Pickers of table grapes lose time carrying full tubs out of the rows. A university field-robotics group needs a harvest-aid cart robot: a battery-driven cart that takes tubs from the pickers to a collection station and finds its way by satellite positioning. It works all day on level vineyard ground, on grass and loose soil, in dust and irrigation spray, with people close by. The group will keep changing its equipment, so parts must be easy to move.

It must carry two survey antennas that the group owns, 150 mm across with a 5/8-11 thread. They need clear sky above the vines and enough distance between them to give a heading. The cart must also fit in a van.

The maker is a research workshop that builds two a year. There is no money for moulds or welding jigs, and long bars can't stand under its milling machine. This is a middle-priced product.

| Need | Target or limit |
|---|---|
| Rated load | four tubs, 45 kg together |
| Trial load | 136 kg |
| Tub | up to 500 x 400 x 180 mm |
| Lift to load a tub | 1.0 m at most |
| Top speed | 3 m/s |
| Running time | 16 h per charge, 48 V |
| Length and width | 1,900 x 1,250 mm at most |
| Height in the van | 1,900 mm at most |
| Antennas at work | 2.1 m up or more, 1.15 m apart or more |
| Room to turn round | 3.5 m |
| Stop from 3 m/s, rated load | within 2 m of pressing the button |
| Mass, empty | 165 kg at most |

## Design

**What the vineyard asks**

The robot is specified at 146 kg, by a tally of its pieces. With the trial load it stands at 282 kg, on average 94 kg a wheel. The rack stands close to the rear axle, so I estimate about 100 kg on each rear tyre; less the wheel's own 11 kg, its axle carries no more than that average. I take a 2 g bump as the worst load. Running 16 h on 2,400 Wh allows a mean draw of 150 W.

**Turning at the row's end**

1. *Three wheels, all driven.* Four wheels need a suspension or a rocking axle to stay loaded on rough soil; three always touch. The front wheel steers 90 degrees each way and the rear pair can turn against each other, so the robot pivots about a point on the rear axle line. The farthest point is the front tyre, 1.46 m away: a circle of 2.9 m.

2. *Three equal hub-motor wheels, bought.* Each gives 59 N m at 161 rpm, about 1 kW and 3 m/s on a 178 mm tyre radius. Together they push 3 x 59 / 0.178 = 994 N, 36% of the weight with the trial load. At a 2 g bump an axle stub sees 1,840 N x 0.124 m = 228 N m; over 1,466 mm³ that is 156 MPa, and the nut's 40 kN over 382 mm² adds 105. Quenched and tempered 42CrMo4 yields at 650 or more; fatigue at the 1 mm fillet is still to be worked out. A steel torque arm on the flats keeps the axle from turning.

3. *The front wheel hangs on one plate.* A two-legged fork would put the steering axis over the tyre, but needs a motor with two shaft ends, and so a second kind of wheel. I keep one kind and accept an axis 143 mm beside the tyre's middle. The wheel's thrust then twists the steering: 59 / 0.178 x 0.143 = 47 N m, and 72 N m at the motor's peak of 90 N m.

4. *Worm gearmotor and chain.* 0.64 N m x 60 x 0.55 x 3 x 0.97 = 61 N m rated, with 110 at peak, at 100 degrees a second. The worm holds the angle without power. A slip clutch set to 40 N m, 116 at the shaft, gives way when the tyre is knocked. The angle sensor sits on the steering shaft, so a slip doesn't lose the angle.

5. *Two pillow blocks, 76 mm apart.* The wheel's load beside the shaft gives 1,840 x 0.143 / 0.076 = 3.5 kN at each block in the 2 g case; the motor's peak thrust, 506 N at the ground, adds 506 x 0.459 / 0.076 = 3.1 kN crosswise at the lower one. Together that is 4.7 kN, and a 25 mm insert carries about 7.8 kN standing. The chain's pull and a sideways knock on the tyre come on top of this and are to be tested. A knock of 600 N at the ground, sixfold at the lower block, already uses up the rest, so a wider spacing or larger inserts must be worked out first. Both seats are milled in one plane, and a dowel stops each block from slipping in its slotted holes.

**A frame that can be changed**

6. *Bolted T-slot profile, aluminium 6063-T6.* A welded frame needs a jig and fixes every bracket. Profile needs a saw, a drill and a tap, and nuts slide to wherever the next instrument goes. The chassis is 38.1 x 76.2 mm profile; the rack, more lightly loaded, is 25.4 mm square.

7. *A spine behind the nose.* The front wheel bends the nose upward with an estimated 370 N m, still to be tested. End screws alone would hold that by friction. A lengthwise spine carries it to a second cross member 463 mm behind the first: 370 / 0.463 = 800 N at each.

**Four tubs within reach**

8. *Two tiers of two.* Four tubs in one layer take at least 800 mm of length. Behind the equipment bay and the mast that makes the robot 430 + 602 + 851 + 38 = 1,921 mm long, over the limit; above the bay they bury the stop button and the battery. Two tiers behind the bay put the upper rails at 875 mm.

9. *Slings, not shelves.* Two 12 mm plywood shelves would weigh about 10 kg; four slings weigh under 1 kg and hold no water. They are EPDM belting with polyester plies, 50 x 3 mm, good for 800 N, or 589 N across the screw holes. If one sling takes a whole quarter of the trial load, it pulls 334 / (2 x sin 45°) = 236 N, or 472 N at 2 g. Each is screwed to the middle rail as well, so one tub can't draw slack from its neighbour.

**Antennas above the vines, and in the van**

10. *A lengthwise crossbar.* Across the robot, 1.15 m of spacing plus a 150 mm antenna makes 1,300 mm, wider than the limit. Lengthwise there is room for 1,320 mm.

11. *A sliding mast.* A fixed mast at working height won't go into the van. One profile slides beside another for 743 mm on acetal blocks. Four screws clamp it. Two sprung pads press with 240 N each and drag about 120 N, against the moving mast's weight of 80 N, so it shouldn't drop when the screws are slackened.

**Power that a picker can cut**

12. *One 48 V, 50 Ah lithium iron phosphate battery.* 48 x 50 = 2,400 Wh. A 150 A fuse sits on its plus pole, ahead of the 125 A breaker; all loads together, with the drives at their peak, take about 124 A.

13. *The stop button drops everything.* The wheel controllers then short their motors. A mechanical brake on each wheel would also hold the robot at rest, but adds mass and a special hub. I left it out because the ground is level, but a van's ramp isn't.

14. *An open bay with sealed or covered units.* The electronic units over the plywood floor stand at least 12 mm clear of it, and it has drain holes. A closed cabinet would trap the controllers' heat.

**Cables that move**

The front motor's cable loops beside the steering shaft, which turns 90 degrees either way and meets its stops at 95. The antenna leads hang in a bight behind the mast that pays out its travel. Each wheel's lead has a plug small enough to pass the plate and the axle nut, so a wheel comes off without cutting wires.

**Making**

- Profiles: sawn, drilled and tapped. Holes go across the bars and threads into their cores, so no long bar has to stand upright.
- Nose, motor, wheel, axle and mast plates: aluminium 6061 bar, sawn and machined.
- Flat plates and sheet brackets: cut by laser, bent where needed.
- Steering shaft: turned and milled from 42CrMo4.
- Floor, deck and panel: routed plywood.
- Boxes and antenna mounts: printed, since two sets a year pay for no mould.
- Bought: wheels, gearmotor, chain, bearings, battery, controllers, receiver, switches, gussets and screws.

**Assembly and service**

1. Load the profiles with nuts and end screws; join the chassis, spine and bay frame.
2. Add the nose with its bearings, then the steering drive, shaft, chain, sensor and guard.
3. Hang the three wheels.
4. Build the rack aside, with its slings, and set it between its blocks.
5. Fit the floor and mast.
6. Install the panel, electronics and battery; wire them.
7. Wire the deck on the bench, lay it on and push in its one plug through the hatch opening. Screw on the hatch.
8. Add the crossbar and antennas, then test the stop.

For service, the hatch opens over most of the electronics, and the chain guard's lids lift off.

**Check against the brief**

- Rated load, 45 kg: met; each tub is 11.25 kg, a third of its share of the trial load.
- Trial load, 136 kg: slings and axles hold a single bump by the figures above; the whole frame is to be tested.
- Tub size: met; 460 mm clear between rails and 592 mm between the end rails, and 278 mm of height under the upper slings.
- Lift: met, 0.88 m over the sling.
- Top speed: 3 m/s by the motors' rating; to be tested on soil.
- Running time: 16 h at 150 W mean, with almost no reserve; to be tested with the brakes and scanners drawing too, and above 150 W it needs a larger battery, whose room in the bay is still to be checked.
- Length: met, 1,724 mm straight ahead and about 1,800 mm with the front wheel swung out.
- Width: met, 1,116 mm.
- Height in the van: met, 1,695 mm.
- Antennas: met, 2,388 mm to their feet, 1,320 mm apart.
- Room to turn: met by geometry, 2.9 m.
- Stop from 3 m/s: estimated at 0.9 m on grass; to be tested, also for whether the controllers' capacitors keep the motors shorted once the contactor opens.
- Mass: 146 kg by tally, within the limit; that leaves 19 kg for the brakes, the scanners and any larger battery, and it is to be weighed with them.
- Dust and spray: not shown. The battery, hub motors and gearmotor have no stated IP rating, the interface board has only a hood, and the angle sensor's board lies bare inside the chain guard; rated versions, a closed box and a coating for the sensor's board must be found, then sprayed in a test.
- Cost: not costed; the bought parts and the workshop's hours must be priced to show that it is middle-priced.

Weak spots, all still open:

- Nothing holds the robot at rest. It may start to roll on a 2% grade of hard ground, so it is parked on the level. That is no help on the ramp: each wheel must have a spring-applied brake that power holds open, sized for the ramp, at a cost in mass and current; whether its wires still pass the axle and the lead's plug is to be checked.
- It has no bumper or scanner, so it should run at 1 m/s near people. It must have safety scanners that watch every side it moves toward, pivots included, their reach set by the tested stop; tall grass may halt it needlessly. They must hold the wheels until the way is clear by a safety circuit of their own, because the stop button's also cuts off the computer and waits for the start button. The model below still lacks every change I ask for here, and no robot leaves the workshop without the scanners, the brakes and the speed limit.
- The front tyre passes 8 mm under the nose when turned across, and wet clay can pack there and jam the wheel; the nose must be raised or given a scraper.
- Sideways tipping with the mast up is still to be tested. The computer must limit the speed by the steering angle, to a figure worked out from the centre of gravity for a stop in mid-turn, and proved in that test.

design.py (build123d, millimetres) builds the pieces and their assembly, and ends with product, the parts list, where each made piece names the folder of its shop programs. Its other words: bodies: what moves as one, the first standing still; joins: how the copies of a body hold; joints: a tree, each at 0 in the pose drawn; stops: copies that meet at the end of a range; couples: gears, screws, belts and cables; rolls: how it runs on the floor; cables: drawn only; order: each copy with the way it comes from, and how far; show: about six seconds of the product at work; along: threaded on before the wire is fixed; carries: the load of its use; yearly: how many are made in a year; spec: the ratings, loads, sizes and flows of such a product; drives: what moves each axis; tools: tool points with their payload; unit: two parts of one bought reducer or screw. Part 1 of 4:

FILE: design.py
"""Harvest-aid cart robot: three hub-motor wheels, chain steering, a rack for four tubs and a sliding antenna mast.

x runs rearward from the front face of the chassis, -y is the vehicle's left, z is up from the ground.
"""
from collections import defaultdict, namedtuple
from contextlib import contextmanager
from math import asin, cos, degrees, pi, radians, sin, tan

from build123d import *


# ---------------------------------------------------------------- T-slot profiles
Series = namedtuple("Series", "cell slot lip room shoulder depth core thread access end_screw clip")
HEAVY = Series(cell=38.1, slot=8.2, lip=4, room=20, shoulder=6.2, depth=12.3, core=6.8, thread=8, access=7, end_screw=25, clip=(17, 1.6))  # 15 series
LIGHT = Series(cell=25.4, slot=6.5, lip=2.2, room=14.2, shoulder=3.4, depth=8.2, core=5, thread=6, access=5, end_screw=20, clip=(12.4, 1))  # 10 series
U, J = HEAVY.cell, LIGHT.cell
PROFILE_R = 3
LINE_W, LINE_DEPTH = 2.4, 0.25  # the fine lines beside each slot of the 15 series
CORNER_VOID, CORNER_VOID_AT, SKIN = 5, 14.4, 3.1  # hollows of the 15 series
CLEAR = {3: 3.4, 4: 4.5, 5: 5.5, 6: 6.6, 8: 9, 10: 11}
PITCH = {3: 0.5, 4: 0.7, 5: 0.8, 6: 1, 8: 1.25, 10: 1.5}
WASHER = {6: (6.4, 12, 1.6), 8: (8.4, 16, 1.6), 10: (10.5, 20, 2), 20: (21, 37, 3), "6 large": (6.4, 18, 1.6)}  # ISO 7089, and ISO 7093
PLATE_T, PLY, BOARD_T = 6, 12, 1.6
EDGE_BREAK = 0.3  # chamfer round the open ends of the long bars, and on the rims of the guard's lids and floor

# ---------------------------------------------------------------- chassis and bay
CHASSIS_L, CHASSIS_W, RAIL_Z = 1244.6, 838.2, 288
RAIL_TOP, RAIL_Y, INNER_Y = RAIL_Z + 2 * U, (CHASSIS_W - U) / 2, CHASSIS_W / 2 - U
RAIL_SLOTS = (RAIL_Z + U / 2, RAIL_TOP - U / 2)
BAY_L, BAY_POST = 501, 254
BAY_X = (U / 2, BAY_L - U / 2)
POST_TOP = RAIL_TOP + BAY_POST
BAY_TOP = POST_TOP + U
DECK_Z = BAY_TOP + PLY
FLOOR_L = 733
PANEL_X, PANEL_Y, PANEL_Z = BAY_L - U, (-290, 90), (326, 654)

# ---------------------------------------------------------------- wheels; a wheel's z points away from its plate
TYRE_R, TYRE_W, BEAD_R, RIM_R, RIM_W = 178, 108, 101.5, 112, 80
TREAD_BLOCKS, TREAD_DEPTH = 36, 6
AXLE_Z, REAR_AXLE_X = TYRE_R, 1005
# the stub bears 160 MPa when the trial load meets a bump of 2 g
AXLE_D, AXLE_FLATS, AXLE_BORE, AXLE_SHOULDER, AXLE_ROOT_R, AXLE_SHANK = 25, 20, 8.6, -113, 1, 35
AXLE_THREAD, AXLE_RELIEF, AXLE_STUB_END, AXLE_END = 20, (17.7, 3), -141, -173  # M20 x 1.5; its nut is tightened to 40 kN
ARM_T, ARM_REACH, ARM_R = 10, 45, (22, 14)  # torque arm
ARM_SLOT, ARM_SINK = (AXLE_FLATS + 0.05, AXLE_D + 1, 5.5), 18  # it is milled to the flats, and a countersunk screw holds the arm without play
WHEEL_OFFSET = ARM_T - AXLE_SHOULDER
DRUM_D, DRUM_BORE, COVER_D, COVER_Z, DRUM_Z = 164, 146, 170, (-104, -96), (-96, 12)
COVER_SCREWS, COVER_PCD = 6, 155
HUB_RIBS, CAP_Z, CAP_PCD = 5, (23, 28), 46
STATOR_D, STATOR_Z, STATOR_TEETH, MAGNETS = 112, (-70, -34), 18, 20
TOOTH_NECK, COIL_ENDS = 8.5, ((37, 12.6), (52, 17.2))  # a coil of ten turns widens with its slots: radius and width at each end
ROTOR_D, ROTOR_BORE = 130, 120
GEAR_MODULE, SUN_TEETH, PLANET_TEETH, GEAR_Z = 1.5, 18, 36, (-17, -5)
RING_TEETH = SUN_TEETH + 2 * PLANET_TEETH
PLANET_R = GEAR_MODULE * (SUN_TEETH + PLANET_TEETH) / 2
# the planet carrier sits on a serration DIN 5481 15 x 17, between its run-out and the shell's bearing
SERRATION_ROOT, SERRATION_TIP, SERRATION_TEETH, CARRIER_Z, CARRIER_HUB = 15, 17, 32, (GEAR_Z[1] + 0.5, 9), 21
# bore, outside diameter and faces of the hub's ball bearings: a 6007, a 6202 and a 6003
HUB_BEARINGS = {"Cover": (AXLE_SHANK, 62, (-103, -89)), "Shell": (SERRATION_ROOT, 35, (CARRIER_Z[1], 20)), "Rotor": (SERRATION_TIP, 35, (-31, -21))}
SHELL_LIP, HUB_END_PLAY = 30, 0.3  # the shell's lip takes the tyre's inward push, and the cover's shoulder its outward one
HANGER_T, HANGER_Z = 20, 150  # thickness and lower edge of the three plates that carry the axles
AXLE_PLATE_W = 3 * U
AXLE_PLATE_HOLES = [(x, z - AXLE_Z) for z in RAIL_SLOTS for x in (-U, 0, U)]
AXLE_HOLE, LEAD_IN = AXLE_D + 0.1, 0.8  # the seat takes the axle with 0.1 of play

# ---------------------------------------------------------------- nose and steering
NOSE_X, NOSE_W, NOSE_H, NOSE_PLATE_T = -203.2, 6 * U, 3 * U, 15
NOSE_TOP = RAIL_TOP + NOSE_H
NOSE_ROWS = [RAIL_TOP + U * (k + 0.5) for k in range(3)]
BEAM_OFFSET = (NOSE_W - U) / 2
BEAM_HOLE = 135  # from the front end of a nose beam
BLOCK_CENTRE, BLOCK_BOLTS, BLOCK_SLOT, BLOCK_FOOT, BLOCK_RING = 36.5, 105, (19, 13), 15, (-14.3, 19.7)  # pillow block UCP205
BLOCK_L, BLOCK_W, CAST_GAP = 140, 38, 3  # its foot is as cast, and the seats leave it 3 or more on each side that bears nothing
SEAT_DEPTH, SEAT_R = 3, 10  # both seats are milled in one plane, and the lower one's wall takes the wheel's load
SEAT_L = BLOCK_L + 2 * (CAST_GAP + SEAT_R)
# the blocks are set square on a mandrel and bolted; then each is reamed through the plate for a dowel, which bears the tyre's side load of 4 kN
DOWEL_D, DOWEL_L, DOWEL_Y, DOWEL_DEPTH = 6, 24, 30, 14
INSERT_R, RING_SCREW_Z = 26, 15
BEARING_Z = (NOSE_ROWS[0], NOSE_ROWS[2])
STEER_X = NOSE_X - NOSE_PLATE_T + SEAT_DEPTH - BLOCK_CENTRE
STEER_Y = -WHEEL_OFFSET - HANGER_T  # the shaft stands beside the wheel, and the tyre runs on the centreline
SPINE_Y = STEER_Y + BEAM_OFFSET  # a spine continues the right nose beam through the bay, and takes the nose's moment as bending
STEER_RANGE, STEER_STOP = 90, 95
SHAFT_D, SHAFT_FOOT_D, SHAFT_FLAT, SHAFT_Z, SHAFT_PLAY = 25, 30, 6, (262, 566), 0.04
SHAFT_SHOULDER = BEARING_Z[0] + BLOCK_RING[0]
WHEEL_PLATE_W, WHEEL_PLATE_TOP, SHAFT_SCREWS = 2 * U, 350, (277, 307, 337)
WHEEL_PLATE_HOLE, WHEEL_PLATE_HOLES = 5, [(x, z - AXLE_Z) for x in (-22, 22) for z in (298, 330)]
GROOVE_W, GROOVE_FOOT, GROOVE_R = SHAFT_FOOT_D + 0.1, 255, 6
CHAIN_PITCH, CHAIN_LINKS, ROLLER_D, CHAIN_INNER, TOOTH_W = 12.7, 52, 7.9, 7.9, 7.2  # ANSI 40
WHEEL_TEETH, PINION_TEETH, CHAIN_Z, HUB_H = 36, 12, 538, 24
HUB_SCREW_Z = 16
CIRCLIP_T, CIRCLIP_GROOVE = 1.2, (23.9, 1.3)  # DIN 471 for 25, under and over the chain wheel
CIRCLIP_GROOVES = (CHAIN_Z - TOOTH_W / 2 - CIRCLIP_GROOVE[1], CHAIN_Z + HUB_H)
WHEEL_R, PINION_R = (CHAIN_PITCH / 2 / sin(pi / n) for n in (WHEEL_TEETH, PINION_TEETH))
CHAIN_CENTRES = 171
PINION_X = STEER_X + CHAIN_CENTRES
KEY_W, KEY_H, KEY_L, KEY_SEAT, KEY_Z = 8, 7, 25, 4, CHAIN_Z + 10  # DIN 6885 A
PINION_KEY_W, PINION_KEY_L, PINION_KEY_SEAT = 6, 20, 3.5  # DIN 6885 A
WORM_RATIO, WORM_CENTRES, OUTPUT_D, OUTPUT_COLLAR, MOTOR_D, MOTOR_END = 60, 40, 18, 24, 60, 190
CLUTCH_NUT = (32, 8)  # it sets the gearbox's slip clutch to 40 N m, which is 116 at the steering shaft
GEARBOX_L, GEARBOX_Y, GEARBOX_H, GEARBOX_PCD, SPIGOT = 100, (-50, 71), 71, 75, (60, 2.5)  # worm gearbox of size 040
MOTOR_PLATE, MOTOR_PILOT, TENSION = (96, 130, 10), SPIGOT[0] + 0.1, 8  # the plate slides to set the chain's tension
MOTOR_CLAMPS = [(x, y) for x in (-32, 32) for y in (-54, 54)]  # outside the chain
STOP_R, STOP_HEAD = 58, 10  # two screw heads under the chain wheel meet one on the guard's floor
STOP_ANGLE = STEER_STOP + 2 * degrees(asin(STOP_HEAD / 2 / STOP_R))
TOP_PLATE_Z, TOP_SCREW_X, TOP_CLIP_X = NOSE_TOP + PLATE_T, 20, (-192, -2)
GEARBOX_SCREWS = [(GEARBOX_PCD / 2 * cos(radians(a)), GEARBOX_PCD / 2 * sin(radians(a))) for a in range(45, 360, 90)]
# the sensor's carrier rides on the magnet holder, under its collar, so the chip follows the shaft; the bracket only keeps it from turning
HOLDER_D, HOLDER_H, HOLDER_JOURNAL, HOLDER_COLLAR, MAGNET = 16, 10, (11.9, 5), 1, (6, 3)
# the holder is a shoulder screw, M6 with a pilot, tightened to 2 N m; a socket of 10 reaches its hexagon in the carrier's pocket
HOLDER_FLATS, HOLDER_PILOT, HOLDER_THREAD, HOLDER_RELIEF, HOLDER_L = 10, (8, 4), 6, (4.6, 2), 14
SHAFT_PILOT, SHAFT_TAPPED, SHAFT_CORE = HOLDER_PILOT[1] + 1, HOLDER_L + 2, (5, HOLDER_L + 5)  # depths in the shaft's end
HOLDER_PLAY, MAGNET_PLAY = 0.04, 0.1  # on the pilot, and for the magnet's glue
SHEET_T, BEND_R, CLINCH_HOLE = 2, 2, 6.4
SENSOR_GAP, CHIP_H, SENSOR_BOARD, SENSOR_HOLES = 1.25, 1.75, (-16, 44, 30), ((-10, 9), (22, -9))  # the chip reads from 0.5 to 2 away
CARRIER_END, CARRIER_H, CARRIER_BORE, CARRIER_WEB, CARRIER_POCKET = 27, HOLDER_H + SENSOR_GAP + CHIP_H, 12, HOLDER_JOURNAL[1] - 0.2, 18
SENSOR_Z, SENSOR_SPACER = SHAFT_Z[1] + CARRIER_H + BOARD_T, 3
BRACKET_W, BRACKET_WEB, BRACKET_FOOT, BRACKET_NOSE, BRACKET_SCREWS = 40, 84, 32, -20, ((104, -10), (104, 10))  # from the steering axis
BRACKET_HOLE = 8.5  # on M6: the foot is tightened where the carrier has put it

# ---------------------------------------------------------------- chain guard
GUARD_X, GUARD_STRAIGHT, GUARD_H, SKIRT_T, SKIRT_GAP = NOSE_X + U, 70, 72, 3, 0.75
GUARD_R = NOSE_W / 2 + PLATE_T
GUARD_TOP = NOSE_TOP + 3 * U
GUARD_FOOT, FLOOR_GAP = GUARD_TOP - GUARD_H, 1  # a floor shuts the guard from below and carries the gearmotor
GUARD_FLOOR_TOP, GEARBOX_Z = GUARD_FOOT + PLATE_T, GUARD_FOOT - MOTOR_PLATE[2]
PILLAR_D, PILLAR_H, PILLARS = 20, GUARD_FOOT - TOP_PLATE_Z, [(x, s * BEAM_OFFSET) for x in (GUARD_X, -62) for s in (-1, 1)]
MOTOR_WINDOW, SHAFT_WAY, SENSOR_WAY, SENSOR_WAY_D = (76, 68), 30, (-6, -35), 10
SKIRT_ROWS = (GUARD_TOP - 1.5 * U, GUARD_TOP - U / 2)
LID_T, LID_R, LID_SEAM, LID_GAP = 1.5, GUARD_R + 1, 42, 0.4
LID_SCREWS, LID_SCREW_Y = (-14, 25, 56), 101  # from the middle of the guard
LID_MIDDLE_SCREWS = ((-10, 0), (100, 0))
LID_STRAP_W, LID_STRAP_T = 20, 3  # these two screws hold a strap that keeps the lids level at their seam
LID_ANGLE_X, LID_ANGLE_LEG = (-32, 68), (32, 24)
JOINING_HOLES = [(x * U / 2, (k + 0.5) * U) for k in range(4) for x in (-1, 1)]

# ---------------------------------------------------------------- rack
RACK_X, RACK_W, RACK_POST = (602, CHASSIS_L), 997, 377
RACK_LOW = RAIL_TOP + 2.5 * U
RACK_TIERS = (RACK_LOW, RACK_LOW + J + RACK_POST)
RACK_ENDS, RACK_Y = (RACK_X[0] + J / 2, RACK_X[1] - J / 2), (RACK_W - J) / 2
RACK_BLOCK_L, RACK_BLOCK_HOLES, RACK_LEG_AT = 101.6, (46, 86), 1.5 * U
RACK_STRAP_W, RACK_STRAP_T = 22, 5  # it bridges the block's slot under the heads of the rack's screws
# the slings are cut from conveyor belting EP 160/2: two polyester plies in EPDM covers, good for 800 N on this width
SLING_W, SLING_T, SLING_PITCH, SLING_SLOPE, SLING_STRAIGHT, SLING_TAIL = 50, 3, 254, 45, 60, 48
SLING_ROWS = [(sum(RACK_X) + s * SLING_PITCH) / 2 for s in (-1, 1)]
CLAMP, SLING_SCREWS = (50, 24, 2), (-12.5, 12.5)

# ---------------------------------------------------------------- mast
SPACER_T = 20
MAST_X, MAST_TOP, MAST_GAP = BAY_L + SPACER_T + U, 1592, 0.5
MAST_Y = (U + MAST_GAP) / 2
MAST_BOLTS = (*RAIL_SLOTS, POST_TOP + U / 2)
MAST_ROW, MAST_ROWS, MAST_PLATE_T, MAST_RELIEF, MAST_PLATE_TOP = 34, 6, 10, 0.4, MAST_TOP - 2
MAST_PLATE_L = MAST_ROW * MAST_ROWS
MAST_PLATE_ROWS = [MAST_ROW * (k - (MAST_ROWS - 1) / 2) for k in range(MAST_ROWS)]
SLIDE_L, SLIDE_NECK, SLIDE_HEAD, SLIDE_PLAY = 58, 7.9, (11.6, 6), 0.2
GIB = (77.5, 7, 5)  # it lies between the slide blocks, and spreads the clamp screws' push over the slot's floor
# in each mast plate two disc springs press a pad on the slider with 240 N; the two pads drag 120 N or more, and the mast weighs 80
PAD_D, PAD_T, PAD_POCKET, PAD_CHAMFER = 20, 4, 20.4, 0.8
DISC_BORE, DISC_T, DISC_FREE, DISC_FITTED = 10.2, 0.5, 1.15, 0.75  # DIN 2093 C 20
PAD_FLOOR = MAST_PLATE_T - PAD_T - 2 * DISC_FITTED
BUFFER_D, BUFFER_H, BUFFER_PLATE, BUFFER_STUD = 30, 20, 2, 20  # under the slider
ANTENNA_X, ANTENNA_D, ANTENNA_FOOT, ANTENNA_H, RAISED = 660, 150, 1645, 50, 2438
MAST_TRAVEL = RAISED - ANTENNA_FOOT - ANTENNA_H
BAR_Z = MAST_TOP + U / 2
MOUNT_IN, MOUNT_SOCKET, MOUNT_SCREW, MOUNT_WALL, MOUNT_SEAT = 140, 60, 25, 6, 28
MOUNT_TOP = ANTENNA_FOOT - BAR_Z
# the padded mount: place along it from the antenna's axis, width, lower and upper edge, corner radius
MOUNT_ROWS = [(-MOUNT_IN, 48, -24, 24, 9), (-118, 56, -27, 28, 16), (-90, 62, -29, 34, 22), (-60, 64, -27, 40, 26), (-30, 68, -26, 44, 28),
              (0, 66, -17, 46, 28), (18, 56, -2, 46, 22), (30, 32, 18, 44, 11)]
BAR_L = 2 * (ANTENNA_X - MOUNT_IN + MOUNT_SOCKET)
BAR_TIES = (48, 500)  # from the mast
STUD_D = 15.9  # 5/8-11 survey thread
COAX_D, MOTOR_CABLE_D, PLATE_TIE_Z = 5, 8, 252
CLIP_W, CLIP_T, CLIP_WALL, CLIP_REACH = 12, 2, 1.8, 15  # P-clips on the motor cables and the coaxial leads
CLIP_R = MOTOR_CABLE_D / 2 + CLIP_WALL
COAX_CLIPS, COAX_BIGHT = (470, 820, 1180, 1540), 1200  # heights behind the column
REAR_CABLE_Y, REAR_CLIP_X = 345, 660

# ---------------------------------------------------------------- boxes on the deck
BOX_AT, BOX, BOX_BASE, BOX_WALL, BOX_BOSS = (228, 0), (146, 74, 56), 28, 3, 10
LID_H, LID_TOP, LID_GRIP = BOX[2] - BOX_BASE, 5, 6
BOX_CORNERS = [(sx * (BOX[0] / 2 - 7), sy * (BOX[1] / 2 - 7)) for sx in (-1, 1) for sy in (-1, 1)]
BOX_SCREWS = ((-16, -24), (24, 24))
GASKET_T, GASKET_FITTED, BOX_COLLAR = 2, 1.4, 5.5  # the lid stops on four collars, and squeezes its gasket by 30%
BUTTONS_X, BUTTON_HOLE, GLAND_Z = (-32, 7, 42), 22.3, 15
BUTTON_DEPTH = 36
BREAKER_AT, BREAKER_BOX, BREAKER, BREAKER_STUDS = (138, 138), (106, 80, 46), (88, 28, 80), 28  # the main breaker
BREAKER_BOSSES = [(sx * (BREAKER_BOX[0] / 2 - 8), -sx * (BREAKER_BOX[1] / 2 - 8)) for sx in (-1, 1)]
BREAKER_SCREWS = ((-28, -20), (28, 20))
BREAKER_SEAL, BREAKER_DRAIN = (86, 26, 1.4), (10, 3)  # a gasket round the studs, and ways out of the cover for rain
STUD_COLLAR, STUD_DROP, STUD_THREAD, STUD_COVER_H = 16, PLY + 1, 16, 24  # the lugs bear on collars under the deck, inside a cover
MAIN_D, LUG_W, LUG_T, LUG_BARREL = 10, 12, 2.5, (14, 30)  # leads of 25 mm2
DECK_WAY, DECK_WAY_D, STUD_WAY_D = (112, 1), 28, 18  # the ways of the cables and the breaker's studs through the deck
DECK_LEADS = {"control": (6, (-5, -1)), "charge plus": (4, (2, 8)), "charge minus": (4, (2, -8))}  # diameter, and place in the grommet
# the grommet is shut on top, where its crown sheds the rain; its holes are 15% smaller than the leads, and its neck is tight in the deck
GROMMET_HEAD, GROMMET_CROWN, GROMMET_GRIP, GROMMET_TIGHT = 36, 2, 0.85, 1.2
# all five leads of the deck pass one connector close to the battery's plus pole; its plug is pulled through the hatch before the deck is lifted
CONNECTOR_AT, CONNECTOR, CONNECTOR_PLUG_L, CONNECTOR_NOSE, CONNECTOR_SCREWS = (245, 23), (72, 80, 28), 50, (62, 22, 18), ((-20, 0), (20, 0))
CONNECTOR_LEADS = {"battery": 25, "load": 5, "charge plus": -10, "control": -19, "charge minus": -28}
DECK_SEAM, DECK_GAP, SEAM_SCREW, EDGE_SCREW_Y = -62, 0.5, 21, RAIL_Y - 4  # the board left of the seam is a hatch over the electrics
DECK_SCREWS = [(x, y) for x in BAY_X for y in (DECK_SEAM + SEAM_SCREW, EDGE_SCREW_Y)]
HATCH_SCREWS = [(x, y) for x in BAY_X for y in (DECK_SEAM - SEAM_SCREW, -EDGE_SCREW_Y)]

# ---------------------------------------------------------------- electrics in the bay
BATTERY, BATTERY_AT = (380, 240, 235), (245, 218)
BATTERY_POLES, POLE_D, POLE_H, POLE_THREAD, BATTERY_WALL, BATTERY_LID = {"plus": (150, -70), "minus": (150, 70)}, 22, 14, 13, 4, 30
# the holder's bar lies on the plus pole, and its stud is insulated from it: the lug gets its current through the fuse only
FUSE_BAR, FUSE_REACH, FUSE_CUBE, FUSE_STUD = (16, 3), 32, (21, 12), 30
FUSE_TOP = FUSE_BAR[1] + FUSE_CUBE[1]
BOOT_WALL, BOOT_GRIP, BOOT_ROOM = 2, 0.2, 1  # a rubber boot grips each pole, and covers all its metal down to the lid
PROTECTION_BOARD = (160, 100)
CELL, CELL_POSTS, POST_H, CELLS_IN_ROW = (46, 115, 183), 64, 8, 8  # sixteen cells of 3.2 V in series
CELLS = [(CELL[0] * (k - (CELLS_IN_ROW - 1) / 2), y) for y in (-CELL[1] / 2, CELL[1] / 2) for k in range(CELLS_IN_ROW)]
BATTERY_BARS, BATTERY_BAR, BATTERY_RODS = (85, 300), (38, 310, 19), (-130, 130)
FLOOR_SCREWS = [(x, s * RAIL_Y) for x in (60, 260, 440, 700) for s in (-1, 1)] + [(x, y) for x in BAY_X for y in (-150, 130, 300)]
PANEL_SCREWS = [(y, z) for y in (-265, 70) for z in MAST_BOLTS[1:]]
# the bay is open, so its floor drains at every corner and the electrics stand 12 clear of it; the base plate is the precharge resistor's heat sink too
DRAIN_D, DRAINS = 16, [(x, s * (INNER_Y - 13)) for x in (90, 448) for s in (-1, 1)] + [(x, SPINE_Y + s * 32) for x in (52, 448) for s in (-1, 1)]
STAND_OFF_D, STAND_OFF_H = 10, 12
BASE_X, BASE_Y, BASE_T, SHEET_PILOT = (70, 405), (-362, -72), 3, {4.2: 3.3, 2.9: 2.3}
BASE_FEET = [(82, -295), (82, -161), (270, -350), (270, -238), (290, -84), (390, -274), (390, -161)]
BASE_TOP = RAIL_Z + STAND_OFF_H + BASE_T
BOARD, BOARD_AT, BOARD_SPACER = (140, 70), (198, -118), 6
BOARD_HOLES = [(x, sy * (BOARD[1] / 2 - 5)) for x in (5 - BOARD[0] / 2, 25, BOARD[0] / 2 - 5) for sy in (-1, 1)]
BOARD_SOCKETS, BOARD_USB_Y = {"supply": -48, "sensor": -24, "bus": -4, "coil": 13, "watchdog": 37, "precharge": 52}, 12  # they open at the left edge
HOOD, HOOD_BOSSES, HOOD_NOTCH, USB_NOTCH = (168, 88, 30), ((-77, -24), (77, 24)), (8, 16), (14, 18)  # it keeps rain and spray off the board, and lets its lamp be seen
EAR_T, EAR, SOCKET_H, FIN_H, CASE_WALL, PILOT, SMALL_PILOT = 4, 14, 6, 8, 2, 3, 2.2
Unit = namedtuple("Unit", "length width height fins sockets")
DRIVE_SOCKETS = {"plus": (-52, -26), "minus": (-52, -8), "motor": (-52, 20), "bus in": (52, -18), "bus out": (52, 18)}
UNITS = {
    "Wheel controller": Unit(130, 78, 42, 8, {**DRIVE_SOCKETS, "brake": (52, 0)}),
    "Steering driver": Unit(130, 70, 28, 6, DRIVE_SOCKETS),
    "Converter": Unit(80, 74, 32, 7, {"plus": (-28, -14), "minus": (-28, 14), "out 1": (28, -24), "out 2": (28, -8), "out 3": (28, 8), "out 4": (28, 24)}),
    "Computer": Unit(115, 110, 48, 11, {"supply": (46, -40), "usb 1": (46, -15), "usb 2": (46, 10), "net": (46, 35)}),
    "Receiver": Unit(90, 66, 28, 0, {"supply": (-32, -16), "usb": (-32, 16), "front": (32, 16), "rear": (32, -16)}),
    "Modem": Unit(74, 64, 25, 0, {"supply": (-24, -16), "net": (-24, 16)}),
    "Fuse block": Unit(130, 44, 28, 0, {"in": (52, 0), **{f"way {k}": (46 - 20 * k, 8) for k in range(1, 6)}}),
    "Minus bar": Unit(130, 28, 18, 0, {"in": (52, -7), **{f"way {k}": (48 - 15 * k, 7) for k in range(1, 8)}}),
    "Contactor": Unit(64, 58, 58, 0, {"in": (14, 0), "out": (-14, 0), "coil": (0, -19)}),
    "Auxiliary fuse block": Unit(76, 32, 26, 0, {"control": (-28, 0), "charge": (-10, 0), "in": (9, 0), "through": (28, 0)}),
    "Control relay": Unit(76, 50, 40, 0, {"minus": (-28, -14), "brake": (0, -14), "supply": (28, -14),
                                          "buttons": (-28, 14), "watchdog": (-9, 14), "precharge": (9, 14), "converter": (28, 14)}),
    "Precharge resistor": Unit(60, 28, 16, 0, {"in": (20, 0), "out": (-20, 0)}),
}
UNIT_BOARDS = {"Wheel controller": "Wheel controller board", "Steering driver": "Steering driver board", "Computer": "Mainboard"}
BASE_UNITS = {"Contactor": (345, -325), "Fuse block": (165, -335), "Minus bar": (165, -262), "Converter": (345, -215), "Auxiliary fuse block": (296, -274),
              "Control relay": (125, -218), "Precharge resistor": (234, -214), "Modem": (349, -112)}
FLOOR_UNITS = {"Computer": (190, 30), "Receiver": (335, 25)}
PANEL_UNITS, PANEL_UNIT_Z = [("Wheel controller", -235), ("Wheel controller", -145), ("Wheel controller", -55), ("Steering driver", 45)], 505
# the leads from the deck's plug and the battery's minus lead run along the top of the panel as one loom; each lead's place in it, rearward and upward
LOOM_D, LOOM_REACH, LOOM_Z, LOOM_CLIPS, MINUS_CLIP = 22, 19, 637, (-60, -200), 50
LOOM = {"load": (3.3, 5), "minus": (3.3, -5), "charge plus": (-4, 5.5), "control": (-7.5, 0), "charge minus": (-4, -5.5)}
PANEL_CLIPS = [("Lead clip", MINUS_CLIP, LOOM_Z + LOOM["minus"][1] - CLIP_REACH), *[("Loom clip", y, LOOM_Z - LOOM_REACH) for y in LOOM_CLIPS]]
PLUG, PLUG_X, FRONT_PLUG_X = (48, 36, 18), 895, 200
LEAD_PLUG, LEAD_PLUG_NOSE = (15, 30), (11, 10)  # the plug on a motor's lead passes the torque arm, the plate, the washer and the axle nut
CHARGE_AT, CHARGE, FUSE_AT, FUSE = (72, -10), (40, 36, 22), (98, 56), (58, 22, 18)
CHARGE_COLLAR, CHARGE_BORE = (24, 12, 5), (5, 14)  # a rubber cap shuts the socket

# ---------------------------------------------------------------- gussets: leg, width, wall, holes from the corner, screw length, series
Gusset = namedtuple("Gusset", "leg width wall holes screw series")
GUSSETS = {"Large gusset": Gusset(2 * U, 33, 6, (U / 2, 1.5 * U), 16, HEAVY), "Small gusset": Gusset(U, 33, 6, (U / 2,), 16, HEAVY),
           "Rack gusset": Gusset(30, 22, 4, (15,), 10, LIGHT)}

# ---------------------------------------------------------------- sawn profiles
# holes: (place along it, "x" through the wide faces or "y" through the narrow ones, cell, diameter); tapped: ends with a thread in every core
Profile = namedtuple("Profile", "series cells length holes tapped")
BOTH = ("start", "end")
CROSS_L, MAST_L = 2 * INNER_Y, MAST_TOP - RAIL_Z - BUFFER_H


def through(places, way, d, cells=(0,)):
    return [(z, way, cell, d) for z in places for cell in cells]


BAY_RAIL_HOLES = [h for way in "xy" for h in through((U / 2, CHASSIS_W - U / 2), way, HEAVY.access)]
PROFILES = {
    "Side rail": Profile(HEAVY, 2, CHASSIS_L, through((*BAY_X, CHASSIS_L - U / 2), "x", HEAVY.access, (0, 1)) + through(BAY_X, "y", HEAVY.access), ()),
    "Cross member": Profile(HEAVY, 2, CROSS_L, [], BOTH),
    "Nose cross member": Profile(HEAVY, 2, CROSS_L, through((INNER_Y + SPINE_Y,), "x", CLEAR[8], (0, 1)), BOTH),
    "Mast cross member": Profile(HEAVY, 2, CROSS_L, through((INNER_Y + SPINE_Y, INNER_Y + MAST_Y), "x", CLEAR[8], (0, 1)), BOTH),
    "Spine": Profile(HEAVY, 2, BAY_L - 2 * U, [], BOTH),
    "Bay post": Profile(HEAVY, 1, BAY_POST, [], BOTH),
    "Bay side rail": Profile(HEAVY, 1, BAY_L - 2 * U, [], BOTH),
    "Bay front rail": Profile(HEAVY, 1, CHASSIS_W, BAY_RAIL_HOLES, ()),
    "Bay rear rail": Profile(HEAVY, 1, CHASSIS_W, BAY_RAIL_HOLES + through((CHASSIS_W / 2 + MAST_Y,), "x", CLEAR[8]), ()),
    "Nose beam": Profile(HEAVY, 3, U - NOSE_X, through((BEAM_HOLE,), "x", HEAVY.access, (2,)), ("start",)),
    "Rack block": Profile(HEAVY, 1, RACK_BLOCK_L, through(RACK_BLOCK_HOLES, "x", CLEAR[6]) + through((RACK_LEG_AT,), "y", HEAVY.access), ("start",)),
    "Rack leg": Profile(HEAVY, 1, 4 * U, through((U / 2, 1.5 * U), "x", CLEAR[8]), ("end",)),
    "Rack cross rail": Profile(LIGHT, 1, RACK_W, through((J / 2, RACK_W / 2, RACK_W - J / 2), "x", LIGHT.access) + through((J / 2, RACK_W - J / 2), "y", LIGHT.access), ()),
    "Rack side rail": Profile(LIGHT, 1, RACK_X[1] - RACK_X[0] - 2 * J, [], BOTH),
    "Rack post": Profile(LIGHT, 1, RACK_POST, [], BOTH),
    "Mast column": Profile(HEAVY, 2, MAST_PLATE_TOP - RAIL_Z, [], ()),
    "Mast slider": Profile(HEAVY, 2, MAST_L, [], BOTH),
    "Crossbar": Profile(HEAVY, 1, BAR_L, through(((BAR_L - U) / 2, (BAR_L + U) / 2), "y", HEAVY.access), ()),
}

X, Y, Z = Vector(1, 0, 0), Vector(0, 1, 0), Vector(0, 0, 1)
CUT, LOW = Mode.SUBTRACT, (Align.CENTER, Align.CENTER, Align.MIN)


# ================================================================ features
def rod(d, z0, z1, places=((0, 0),), mode=Mode.ADD):
    """Cylinders along z."""
    with Locations(*[(x, y, z0) for x, y in places]):
        Cylinder(d / 2, z1 - z0, align=LOW, mode=mode)


def rod_along(d, start, way, length, mode=Mode.ADD):
    with Locations(Plane(start, z_dir=way)):
        Cylinder(d / 2, length, align=LOW, mode=mode)


def block(xs, ys, zs, mode=Mode.ADD):
    with Locations((xs[0], ys[0], zs[0])):
        Box(xs[1] - xs[0], ys[1] - ys[0], zs[1] - zs[0], align=Align.MIN, mode=mode)


def about(size):
    return -size / 2, size / 2


def turned_over(places):
    return [(x, -y) for x, y in places]


def ring_of(count, r, start=0):
    return [(r * cos(radians(start + 360 * k / count)), r * sin(radians(start + 360 * k / count))) for k in range(count)]


def outline(points, plane=Plane.XY):
    """A polygon; a third number at a corner is its radius."""
    with BuildSketch() as sketch:
        with BuildLine():
            Polyline(*[p[:2] for p in points], close=True)
        make_face()
        for x, y, r in (p for p in points if len(p) > 2):
            fillet(sketch.vertices().sort_by_distance((x, y, 0))[0], r)
    return plane * sketch.sketch


def turned(points):
    """A half section (radius, z) for a revolve about z."""
    return outline(points, Plane.XZ)


def rounded(length, width, r, z=0):
    with BuildSketch(Plane.XY.offset(z)) as sketch:
        RectangleRounded(length, width, r)
    return sketch.sketch


def hexagon(flats, z=0):
    with BuildSketch(Plane.XY.offset(z)) as sketch:
        RegularPolygon(flats / 2, 6, major_radius=False)
    return sketch.sketch


def sleeve(bore, d, z0, z1):
    with BuildPart() as part:
        rod(d, z0, z1)
        rod(bore, z0, z1, mode=CUT)
    return part.part


# ================================================================ profiles
def cores(spec):
    return [(0, spec.series.cell * (k - (spec.cells - 1) / 2)) for k in range(spec.cells)]


def profile_section(spec):
    s, half = spec.series, spec.series.cell / 2
    floor = s.room / 2 - (s.depth - s.shoulder)
    side = [(1, s.slot / 2), (-s.lip, s.slot / 2), (-s.lip, s.room / 2), (-s.shoulder, s.room / 2), (-s.depth, floor)]
    middles = [y for _, y in cores(spec)]
    faces = [Location((way * half, y), 90 - 90 * way) for y in middles for way in (-1, 1)]
    faces += [Location((0, way * half * spec.cells), 90 * way) for way in (-1, 1)]
    line = 0.3 * s.cell
    with BuildSketch() as section:
        RectangleRounded(s.cell, s.cell * spec.cells, PROFILE_R)
        with Locations(*faces):
            Polygon(*side, *[(u, -v) for u, v in side[::-1]], align=None, mode=CUT)
            for v in (-line, line) if s is HEAVY else ():
                Polygon((-LINE_DEPTH, v), (LINE_DEPTH, v - LINE_W), (LINE_DEPTH, v + LINE_W), align=None, mode=CUT)
        with Locations(*cores(spec)):
            Circle(s.core / 2, mode=CUT)
        if s is HEAVY:
            with GridLocations(2 * CORNER_VOID_AT, 2 * (middles[-1] + CORNER_VOID_AT), 2, 2):
                RectangleRounded(CORNER_VOID, CORNER_VOID, 1, mode=CUT)
            quarter = [(half - SKIN, s.shoulder), (s.room / 2, s.shoulder), (floor, s.depth)]
            upper = quarter + [(-u, v) for u, v in quarter[::-1]]
            for y in middles[:-1]:
                with Locations((0, y + half)):
                    Polygon(*upper, *[(u, -v) for u, v in upper[::-1]], align=None, mode=CUT)
    return section.sketch


def cross_holes(spec):
    """Mouth, direction, diameter and depth of each hole across a profile."""
    w, h = spec.series.cell, spec.series.cell * spec.cells
    return [((w / 2, cores(spec)[cell][1], z), (-1, 0, 0), d, w) if way == "x" else ((0, h / 2, z), (0, -1, 0), d, h) for z, way, cell, d in spec.holes]


def end_threads(spec):
    """Mouth, direction and depth of each tapped core."""
    ends = {"start": (0, 1), "end": (spec.length, -1)}
    return [((x, y, ends[end][0]), (0, 0, ends[end][1]), spec.series.end_screw) for end in spec.tapped for x, y in cores(spec)]


def sawn_profile(name):
    spec = PROFILES[name]
    section = profile_section(spec)
    with BuildPart() as part:
        extrude(section, spec.length, dir=Z)
        for mouth, way, d, depth in cross_holes(spec):
            rod_along(d, mouth, way, depth, CUT)
        for mouth, way, depth in end_threads(spec):
            rod_along(spec.series.thread, mouth, way, depth, CUT)
    return part.part


def make_side_rail():
    return sawn_profile("Side rail")


def make_cross_member():
    return sawn_profile("Cross member")


def make_nose_cross_member():
    return sawn_profile("Nose cross member")


def make_mast_cross_member():
    return sawn_profile("Mast cross member")


def make_spine():
    return sawn_profile("Spine")


def make_bay_post():
    return sawn_profile("Bay post")


def make_bay_side_rail():
    return sawn_profile("Bay side rail")


def make_bay_front_rail():
    return sawn_profile("Bay front rail")


def make_bay_rear_rail():
    return sawn_profile("Bay rear rail")


def make_nose_beam():
    return sawn_profile("Nose beam")


def make_rack_block():
    return sawn_profile("Rack block")


def make_rack_leg():
    return sawn_profile("Rack leg")


def make_rack_cross_rail():
    return sawn_profile("Rack cross rail")


def make_rack_side_rail():
    return sawn_profile("Rack side rail")


def make_rack_post():
    return sawn_profile("Rack post")


def make_mast_column():
    return sawn_profile("Mast column")


def make_mast_slider():
    return sawn_profile("Mast slider")


def make_crossbar():
    return sawn_profile("Crossbar")


def make_gusset(name):
    g = GUSSETS[name]
    tip = g.leg - 5.5
    with BuildPart() as part:
        extrude(outline([(0, 0), (g.leg, 0), (g.leg, g.wall), (g.wall, g.leg), (0, g.leg)]), g.width / 2, both=True)
        extrude(outline([(g.wall, g.wall), (tip, g.wall), (g.wall, tip)]), g.width / 2, both=True, mode=CUT)
        for at in g.holes:
            for along, out in ((X, Y), (Y, X)):
                rod_along(CLEAR[g.series.thread], along * at, out, g.wall, CUT)
                rod_along(2 * g.series.thread - 0.5, along * at + out * g.wall, out, g.leg, CUT)
    return part.part


# ================================================================ plates
def make_joining_plate():
    with BuildPart() as part:
        with BuildSketch():
            RectangleRounded(2 * U, 4 * U, 2, align=(Align.CENTER, Align.MIN))
            with Locations(*JOINING_HOLES):
                Circle(CLEAR[8] / 2, mode=CUT)
        extrude(amount=PLATE_T)
    return part.part


NOSE_PLATE_HOLES = {CLEAR[8]: [(s * BEAM_OFFSET, z - RAIL_TOP) for z in NOSE_ROWS for s in (-1, 1)],
                    CLEAR[10]: [(s * BLOCK_BOLTS / 2, z - RAIL_TOP) for z in BEARING_Z for s in (-1, 1)]}
NOSE_DOWELS = [(-DOWEL_Y, z - RAIL_TOP) for z in BEARING_Z]
SEAT_WALL = BEARING_Z[0] - RAIL_TOP + BLOCK_W / 2
SEATS = {"lower": (0, SEAT_WALL), "upper": (NOSE_H, SEAT_WALL + CAST_GAP)}  # the edge where it is open, and how far its wall stands from there


def make_nose_plate():
    with BuildPart() as part:
        block(about(NOSE_W), (0, NOSE_H), (0, NOSE_PLATE_T))
        with BuildSketch(Plane.XY.offset(NOSE_PLATE_T)):
            for edge, wall in SEATS.values():
                with Locations((0, edge)):
                    RectangleRounded(SEAT_L, 2 * wall, SEAT_R)
        extrude(amount=-SEAT_DEPTH, mode=CUT)
        for d, places in NOSE_PLATE_HOLES.items():
            rod(d, 0, NOSE_PLATE_T, places, CUT)
        rod(DOWEL_D, 0, NOSE_PLATE_T, NOSE_DOWELS, CUT)
    return part.part


def make_nose_top():
    front, free = NOSE_X - NOSE_PLATE_T, 2
    reach, (left, right) = (GEARBOX_L + TENSION) / 2 + free, (GEARBOX_Y[0] - free, GEARBOX_Y[1] + free)
    channel = WORM_CENTRES - MOTOR_D / 2 - free
    # the gearmotor hangs through it
    window = [(U, channel, 2), (PINION_X + reach, channel, 3), (PINION_X + reach, left, 6), (PINION_X - reach, left, 6), (PINION_X - reach, right, 6), (U, right, 2)]
    plate = outline([(front, NOSE_W / 2, 2), (front, -NOSE_W / 2, 2), (U, -NOSE_W / 2, 2), *window, (U, NOSE_W / 2, 2)])
    with BuildPart() as part:
        extrude(plate, PLATE_T, dir=Z)
        rod(CLEAR[6], 0, PLATE_T, [(TOP_SCREW_X, y) for y in about(2 * BEAM_OFFSET)] + [(x, -BEAM_OFFSET) for x in TOP_CLIP_X], CUT)
        rod(CLEAR[8], 0, PLATE_T, PILLARS, CUT)
    return part.part


def make_guard_floor():
    with BuildPart() as part:
        with BuildSketch():
            with Locations((GUARD_X, 0)):
                SlotCenterToCenter(2 * GUARD_STRAIGHT, 2 * (GUARD_R - FLOOR_GAP))
            with Locations(*[(GUARD_X, y) for y in about(2 * GUARD_R)]):  # round the joining plates
                RectangleRounded(2 * (U + 3 * FLOOR_GAP), 2 * (PLATE_T + FLOOR_GAP), 2, mode=CUT)
            with Locations(*PILLARS):
                Circle(CLEAR[8] / 2, mode=CUT)
            with Locations((STEER_X + STOP_R, 0)):
                Circle(CLEAR[6] / 2, mode=CUT)
            with Locations(*shifted(BRACKET_SCREWS, (STEER_X, 0))):
                Circle(3, mode=CUT)  # M6
            with Locations((STEER_X, 0)):
                Circle(SHAFT_WAY / 2, mode=CUT)
            with Locations(SENSOR_WAY):
                Circle(SENSOR_WAY_D / 2, mode=CUT)
            with Locations((PINION_X, 0)):
                RectangleRounded(*MOTOR_WINDOW, 6, mode=CUT)
                with Locations(*MOTOR_CLAMPS):
                    SlotCenterToCenter(TENSION, CLEAR[8], mode=CUT)
        extrude(amount=PLATE_T)
    return part.part


def make_motor_plate():
    length, width, thick = MOTOR_PLATE
    with BuildPart() as part:
        block(about(length), about(width), (0, thick))
        rod(MOTOR_PILOT, 0, thick, mode=CUT)
        rod(CLEAR[6], 0, thick, GEARBOX_SCREWS, CUT)
        rod(8, 0, thick, MOTOR_CLAMPS, CUT)  # M8
    return part.part


def axle_seat():
    """The axle's bore with a lead-in at both faces, and the M8 thread for the torque arm."""
    r, mouth = AXLE_HOLE / 2, AXLE_HOLE / 2 + LEAD_IN
    revolve(turned([(0, 0), (mouth, 0), (r, LEAD_IN), (r, HANGER_T - LEAD_IN), (mouth, HANGER_T), (0, HANGER_T)]), Axis.Z, mode=CUT)
    rod(8, 0, HANGER_T, [(0, ARM_REACH)], CUT)


def make_axle_plate():
    with BuildPart() as part:
        block(about(AXLE_PLATE_W), (HANGER_Z - AXLE_Z, RAIL_TOP - AXLE_Z), (0, HANGER_T))
        axle_seat()
        rod(CLEAR[8], 0, HANGER_T, AXLE_PLATE_HOLES, CUT)
    return part.part


def make_wheel_plate():
    top, groove_end = WHEEL_PLATE_TOP - AXLE_Z, GROOVE_FOOT - AXLE_Z
    groove = [(-GROOVE_W / 2, top), (-GROOVE_W / 2, groove_end, GROOVE_R), (GROOVE_W / 2, groove_end, GROOVE_R), (GROOVE_W / 2, top)]
    with BuildPart() as part:
        block(about(WHEEL_PLATE_W), (HANGER_Z - AXLE_Z, top), (0, HANGER_T))
        extrude(outline(groove, Plane.XY.offset(HANGER_T)), SHAFT_FLAT, dir=-Z, mode=CUT)
        axle_seat()
        rod(CLEAR[8], 0, HANGER_T, [(0, z - AXLE_Z) for z in SHAFT_SCREWS], CUT)
        rod(WHEEL_PLATE_HOLE, 0, HANGER_T, WHEEL_PLATE_HOLES, CUT)
    return part.part


def make_torque_arm():
    lean = asin((ARM_R[0] - ARM_R[1]) / ARM_REACH)
    flank = [(r * cos(lean), y + r * sin(lean)) for r, y in zip(ARM_R, (0, ARM_REACH))]
    with BuildPart() as part:
        with BuildSketch():
            Circle(ARM_R[0])
            Polygon(*flank, *[(-x, y) for x, y in flank[::-1]], align=None)
            with Locations((0, ARM_REACH)):
                Circle(ARM_R[1])
            RectangleRounded(*ARM_SLOT, mode=CUT)
        extrude(amount=ARM_T)
        chamfer(part.faces().sort_by(Axis.Z)[-1].inner_wires()[0].edges(), AXLE_ROOT_R)  # clears the axle's fillet
        with Locations((0, ARM_REACH, ARM_T)):
            CounterSinkHole(CLEAR[8] / 2, ARM_SINK / 2, counter_sink_angle=90)
    return part.part


def make_mast_spacer():
    with BuildPart() as part:
        block(about(U), about(U - 2), (0, SPACER_T))
        rod(CLEAR[8], 0, SPACER_T, mode=CUT)
    return part.part


MAST_SLIDE_ROWS, MAST_CLAMP_ROWS = MAST_PLATE_ROWS[:2] + MAST_PLATE_ROWS[-2:], MAST_PLATE_ROWS[2:-2]


def make_mast_plate():
    with BuildPart() as part:
        block(about(MAST_PLATE_L), about(2 * U), (0, MAST_PLATE_T))
        block(about(MAST_PLATE_L), (-U, 0), (MAST_PLATE_T - MAST_RELIEF, MAST_PLATE_T), CUT)  # clears the slider
        rod(CLEAR[8], 0, MAST_PLATE_T, [(x, MAST_Y) for x in MAST_PLATE_ROWS], CUT)
        rod(CLEAR[4], 0, MAST_PLATE_T, [(x, -MAST_Y) for x in MAST_SLIDE_ROWS], CUT)
        rod(8, 0, MAST_PLATE_T, [(x, -MAST_Y) for x in MAST_CLAMP_ROWS], CUT)  # M8 for the clamp screws
        rod(PAD_POCKET, PAD_FLOOR, MAST_PLATE_T, [(0, -MAST_Y)], CUT)
    return part.part


def make_friction_pad():
    with BuildPart() as part:
        rod(PAD_D, 0, PAD_T)
        chamfer(part.edges().filter_by(GeomType.CIRCLE).sort_by(Axis.Z)[-1], PAD_CHAMFER)
    return part.part


def make_disc_spring():
    """Its narrow end is z = 0. It is drawn at its free height, so its rim stands into what it presses on."""
    r, bore, rise = PAD_D / 2, DISC_BORE / 2, DISC_FREE - DISC_T
    with BuildPart() as part:
        revolve(turned([(bore, 0), (r, rise), (r, DISC_FREE), (bore, DISC_T)]), Axis.Z)
    return part.part


def make_mast_gib():
    with BuildPart() as part:
        block(about(GIB[0]), about(GIB[1]), (0, GIB[2]))
    return part.part


def make_buffer():
    """The rubber, under its stud's plate."""
    with BuildPart() as part:
        revolve(turned([(0, -BUFFER_H), (BUFFER_D / 2, -BUFFER_H, 2), (BUFFER_D / 2, -BUFFER_PLATE), (0, -BUFFER_PLATE)]), Axis.Z)
    return part.part


def make_buffer_stud():
    with BuildPart() as part:
        rod(BUFFER_D, -BUFFER_PLATE, 0)
        rod(8, 0, BUFFER_STUD)  # M8
    return part.part


SLIDE_H = SLIDE_HEAD[1] + SLIDE_PLAY + HEAVY.lip + MAST_RELIEF

def make_slide_block():
    with BuildPart() as part:
        block(about(SLIDE_L), about(SLIDE_HEAD[0]), (0, SLIDE_HEAD[1]))
        block(about(SLIDE_L), about(SLIDE_NECK), (0, SLIDE_H))
        rod(4, 0, SLIDE_H, [(x, 0) for x in about(MAST_ROW)], CUT)  # M4
    return part.part


# ================================================================ steering
def make_steering_shaft():
    r, foot, (z0, z1) = (SHAFT_D - SHAFT_PLAY) / 2, SHAFT_FOOT_D / 2, SHAFT_Z
    with BuildPart() as part:
        revolve(turned([(0, z0), (foot - 1, z0), (foot, z0 + 1), (foot, SHAFT_SHOULDER), (r, SHAFT_SHOULDER), (r, z1 - 1), (r - 1, z1), (0, z1)]), Axis.Z)
        block(about(SHAFT_FOOT_D), (SHAFT_FLAT, foot), (z0, WHEEL_PLATE_TOP), CUT)  # its end bears on the wheel plate
        for z in SHAFT_SCREWS:
            rod_along(8, (0, -foot, z), Y, SHAFT_FOOT_D, CUT)  # M8
        with BuildSketch(Plane((0, SHAFT_D / 2 - KEY_SEAT, KEY_Z), Z, Y)):
            SlotOverall(KEY_L, KEY_W)
        extrude(amount=KEY_SEAT, mode=CUT)
        for z in CIRCLIP_GROOVES:
            add(sleeve(CIRCLIP_GROOVE[0], SHAFT_D + 1, z, z + CIRCLIP_GROOVE[1]), mode=CUT)
        for d, depth in (SHAFT_CORE, (HOLDER_THREAD, SHAFT_TAPPED), (HOLDER_PILOT[0], SHAFT_PILOT)):
            rod(d, z1 - depth, z1, mode=CUT)
    return part.part


def make_circlip():
    """As it sits in its groove, with its gap on -x."""
    r = CIRCLIP_GROOVE[0] / 2
    with BuildPart() as part:
        with BuildSketch():
            with Locations((0.6, 0)):
                Circle(r + 2.4)
            with Locations(*[(-r - 1.8, y) for y in about(7)]):
                Circle(2.4)
                Circle(1, mode=CUT)
            Circle(r, mode=CUT)
            Rectangle(2 * r, 2.8, align=(Align.MAX, Align.CENTER), mode=CUT)
        extrude(amount=CIRCLIP_T)
    return part.part


def make_magnet_holder():
    """Its shoulder, which bears on the shaft's end, is z = 0."""
    r, screw, pilot, journal = HOLDER_D / 2, HOLDER_THREAD / 2, (HOLDER_PILOT[0] - HOLDER_PLAY) / 2, HOLDER_JOURNAL[0] / 2
    nose, collar, head = -HOLDER_PILOT[1], HOLDER_JOURNAL[1], HOLDER_JOURNAL[1] + HOLDER_COLLAR
    with BuildPart() as part:
        revolve(turned([(0, -HOLDER_L), (screw - 0.7, -HOLDER_L), (screw, 0.7 - HOLDER_L), (screw, nose), (pilot - 0.5, nose), (pilot, nose + 0.5), (pilot, 0),
                        (journal - 0.5, 0), (journal, 0.5), (journal, collar), (r, collar), (r, head), (0, head)]), Axis.Z)
        add(sleeve(HOLDER_RELIEF[0], HOLDER_PILOT[0], nose - HOLDER_RELIEF[1], nose), mode=CUT)
        extrude(hexagon(HOLDER_FLATS, head), HOLDER_H - head)
        rod(MAGNET[0] + MAGNET_PLAY, HOLDER_H - MAGNET[1], HOLDER_H, mode=CUT)
    return part.part


def make_sensor_carrier():
    """It lies on the shaft's end, and the board lies face down on it."""
    with BuildPart() as part:
        block((SENSOR_BOARD[0], CARRIER_END), about(SENSOR_BOARD[2]), (0, CARRIER_H))
        fillet(part.edges().filter_by(Axis.Z), 3)
        rod(CARRIER_BORE, 0, CARRIER_H, mode=CUT)
        rod(CARRIER_POCKET, CARRIER_WEB, CARRIER_H, mode=CUT)
        rod(3, 0, CARRIER_H, turned_over(SENSOR_HOLES), CUT)  # M3
    return part.part


def make_pillar():
    with BuildPart() as part:
        rod(PILLAR_D, 0, PILLAR_H)
        chamfer(part.edges().filter_by(GeomType.CIRCLE), 0.5)
        rod(CLEAR[8], 0, PILLAR_H, mode=CUT)
    return part.part


def make_key(length, width, height):
    with BuildPart() as part:
        with BuildSketch():
            SlotOverall(length, width)
        extrude(amount=height)
    return part.part


def make_pillow_block():
    """The shaft lies along z, the foot toward +x."""
    with BuildPart() as part:
        block((BLOCK_CENTRE - BLOCK_FOOT, BLOCK_CENTRE), about(BLOCK_L), about(BLOCK_W))
        fillet(part.edges().filter_by(Axis.X), 12)
        extrude(outline([(BLOCK_CENTRE - BLOCK_FOOT, -40), (BLOCK_CENTRE - BLOCK_FOOT, 40), (-8, 32), (-8, -32)]), 8, both=True)
        revolve(turned([(0, -11), (34, -11, 4), (34, 11, 4), (0, 11)]), Axis.Z)
        rod(49, -20, 20, mode=CUT)
        Sphere(INSERT_R, mode=CUT)
        with BuildSketch(Plane.YZ.offset(BLOCK_CENTRE - BLOCK_FOOT)):
            with GridLocations(BLOCK_BOLTS, 0, 2, 1):
                SlotOverall(*BLOCK_SLOT)
        extrude(amount=BLOCK_FOOT, mode=CUT)
        rod_along(DOWEL_D, (BLOCK_CENTRE, DOWEL_Y, 0), -X, DOWEL_DEPTH, CUT)
    return part.part


def make_insert_outer_ring():
    with BuildPart() as part:
        Sphere(INSERT_R - 0.02)
        rod(2 * INSERT_R + 2, *about(17), mode=Mode.INTERSECT)
        rod(33.7, *about(17), mode=CUT)
    return part.part


def make_insert_inner_ring():
    with BuildPart() as part:
        rod(33.6, *BLOCK_RING)
        rod(SHAFT_D, *BLOCK_RING, mode=CUT)
        rod_along(6, (0, 0, RING_SCREW_Z), -X, 20, CUT)
    return part.part


def sprocket(teeth, pitch_r, hub_d, bore, key_w, key_top):
    """A gap lies on +x, the keyway on +y and the set screw on -y."""
    seat, flank = ROLLER_D / 2 + 0.15, radians(30)
    a, b = (pitch_r - seat * sin(flank), seat * cos(flank)), (pitch_r + 6, seat * cos(flank) + (6 + seat * sin(flank)) * tan(flank))
    with BuildSketch() as gap:
        with BuildLine():
            ThreePointArc(a, (pitch_r - seat, 0), (a[0], -a[1]))
            Polyline(a, b, (b[0], -b[1]), (a[0], -a[1]))
        make_face()
    with BuildSketch() as disc:
        Circle(pitch_r * cos(pi / teeth) + 3)
        with PolarLocations(0, teeth):
            add(gap.sketch, mode=CUT)
    with BuildPart() as part:
        extrude(disc.sketch, TOOTH_W / 2, both=True)
        rod(hub_d, 0, HUB_H)
        rod(bore, -TOOTH_W, HUB_H, mode=CUT)
        block(about(key_w), (0, key_top), (-TOOTH_W, HUB_H), CUT)
        rod_along(6, (0, 0, HUB_SCREW_Z), -Y, hub_d, CUT)
    return part.part


STOP_SCREWS = [(STOP_R * cos(radians(STOP_ANGLE)), s * STOP_R * sin(radians(STOP_ANGLE))) for s in (-1, 1)]


def make_chain_wheel():
    blank = sprocket(WHEEL_TEETH, WHEEL_R, 50, SHAFT_D, KEY_W, SHAFT_D / 2 + 3.3)
    with BuildPart() as part:
        add(blank)
        rod(6, -TOOTH_W, TOOTH_W, STOP_SCREWS, CUT)
    return part.part


def make_pinion():
    return sprocket(PINION_TEETH, PINION_R, 34, OUTPUT_D, PINION_KEY_W, OUTPUT_D / 2 + 2.8)


def chain_pins():
    lean = asin((WHEEL_R - PINION_R) / CHAIN_CENTRES)
    wrap, small_wrap = (pi / 2 + lean) * WHEEL_TEETH / 2 / pi, (pi / 2 - lean) * PINION_TEETH / 2 / pi
    normal = Vector(sin(lean), cos(lean))
    start, end = normal * WHEEL_R, X * CHAIN_CENTRES + normal * PINION_R
    half, pins = CHAIN_LINKS // 2, []
    for k in range(half + 1):
        if k <= wrap:
            pins.append((-X * WHEEL_R).rotate(Axis.Z, -360 * k / WHEEL_TEETH))
        elif half - k <= small_wrap:
            pins.append(X * CHAIN_CENTRES + (X * PINION_R).rotate(Axis.Z, 360 * (half - k) / PINION_TEETH))
        else:
            pins.append(start + (end - start) * ((k - wrap) / (half - wrap - small_wrap)))
    return pins + [Vector(p.X, -p.Y) for p in pins[-2:0:-1]]


def make_chain():
    pins = chain_pins()
    with BuildSketch() as plates:
        with Locations(*pins):
            Circle(5.8)
        for a, b in zip(pins, pins[1:] + pins[:1]):
            SlotCenterPoint((a + b) / 2, b, 8)
    with BuildPart() as part:
        for z in (CHAIN_INNER / 2, -CHAIN_INNER / 2 - 3):
            extrude(Pos(0, 0, z) * plates.sketch, 3, dir=Z)
        rod(ROLLER_D, *about(CHAIN_INNER), [(p.X, p.Y) for p in pins])
    return part.part


WORM_AT = Vector(0, WORM_CENTRES, -GEARBOX_H / 2)


def make_gearmotor_case():
    """The mounting face is z = 0; the motor lies along +x."""
    with BuildPart() as part:
        block(about(GEARBOX_L), GEARBOX_Y, (-GEARBOX_H, 0))
        fillet(part.edges().filter_by(Axis.Z), 10)
        rod(SPIGOT[0], 0, SPIGOT[1])
        rod_along(MOTOR_D, WORM_AT + X * 40, X, MOTOR_END - 40)
        rod(70, -GEARBOX_H + 14, -14, mode=CUT)
        rod(40, -GEARBOX_H + 4, -4, mode=CUT)
        rod(OUTPUT_D + 1.2, -GEARBOX_H, SPIGOT[1], mode=CUT)
        rod_along(22, WORM_AT - X * 32, X, 64, CUT)
        rod_along(8.06, WORM_AT - X * 44, X, MOTOR_END + 40, CUT)
        rod_along(54, WORM_AT + X * 64, X, MOTOR_END - 78, CUT)
        rod(6, -12, 0, GEARBOX_SCREWS, CUT)
    return part.part


def make_gearmotor_output():
    with BuildPart() as part:
        rod(OUTPUT_D, -GEARBOX_H + 5, CHAIN_Z + HUB_H - GEARBOX_Z)
        rod(OUTPUT_D + 1, -GEARBOX_H - 2 - CLUTCH_NUT[1], SPIGOT[1] + 1)
        rod(OUTPUT_COLLAR, SPIGOT[1] + 1, CHAIN_Z - TOOTH_W / 2 - GEARBOX_Z)  # the pinion sits on it
        rod(CLUTCH_NUT[0], -GEARBOX_H - 1 - CLUTCH_NUT[1], -GEARBOX_H - 1)
        rod(61.6, WORM_AT.Z - 10, WORM_AT.Z + 10)  # worm wheel, 60 teeth
        with BuildSketch(Plane((0, OUTPUT_D / 2 - PINION_KEY_SEAT, KEY_Z - GEARBOX_Z), Z, Y)):
            SlotOverall(PINION_KEY_L, PINION_KEY_W)
        extrude(amount=PINION_KEY_SEAT, mode=CUT)
    return part.part


def make_gearmotor_stator():
    with BuildPart() as part:
        rod_along(54, WORM_AT + X * 80, X, 80)
        rod_along(48, WORM_AT + X * 70, X, 100)
        rod_along(29, WORM_AT + X * 70, X, 100, CUT)
    return part.part


def make_gearmotor_rotor():
    with BuildPart() as part:
        rod_along(8, WORM_AT - X * 43, X, MOTOR_END + 38)
        rod_along(18, WORM_AT - X * 31.9, X, 63.8)  # worm, one start
        rod_along(28, WORM_AT + X * 80, X, 80)
    return part.part


def bent_strip(corners, t):
    """The section of a strip bent through right angles, from its middle line."""
    with BuildSketch() as section:
        with BuildLine() as middle:
            FilletPolyline(*corners, radius=BEND_R + t / 2)
        trace(middle.line, t)
    return section.sketch


SENSOR_TOP = SENSOR_Z + SENSOR_SPACER + SHEET_T - GUARD_FLOOR_TOP
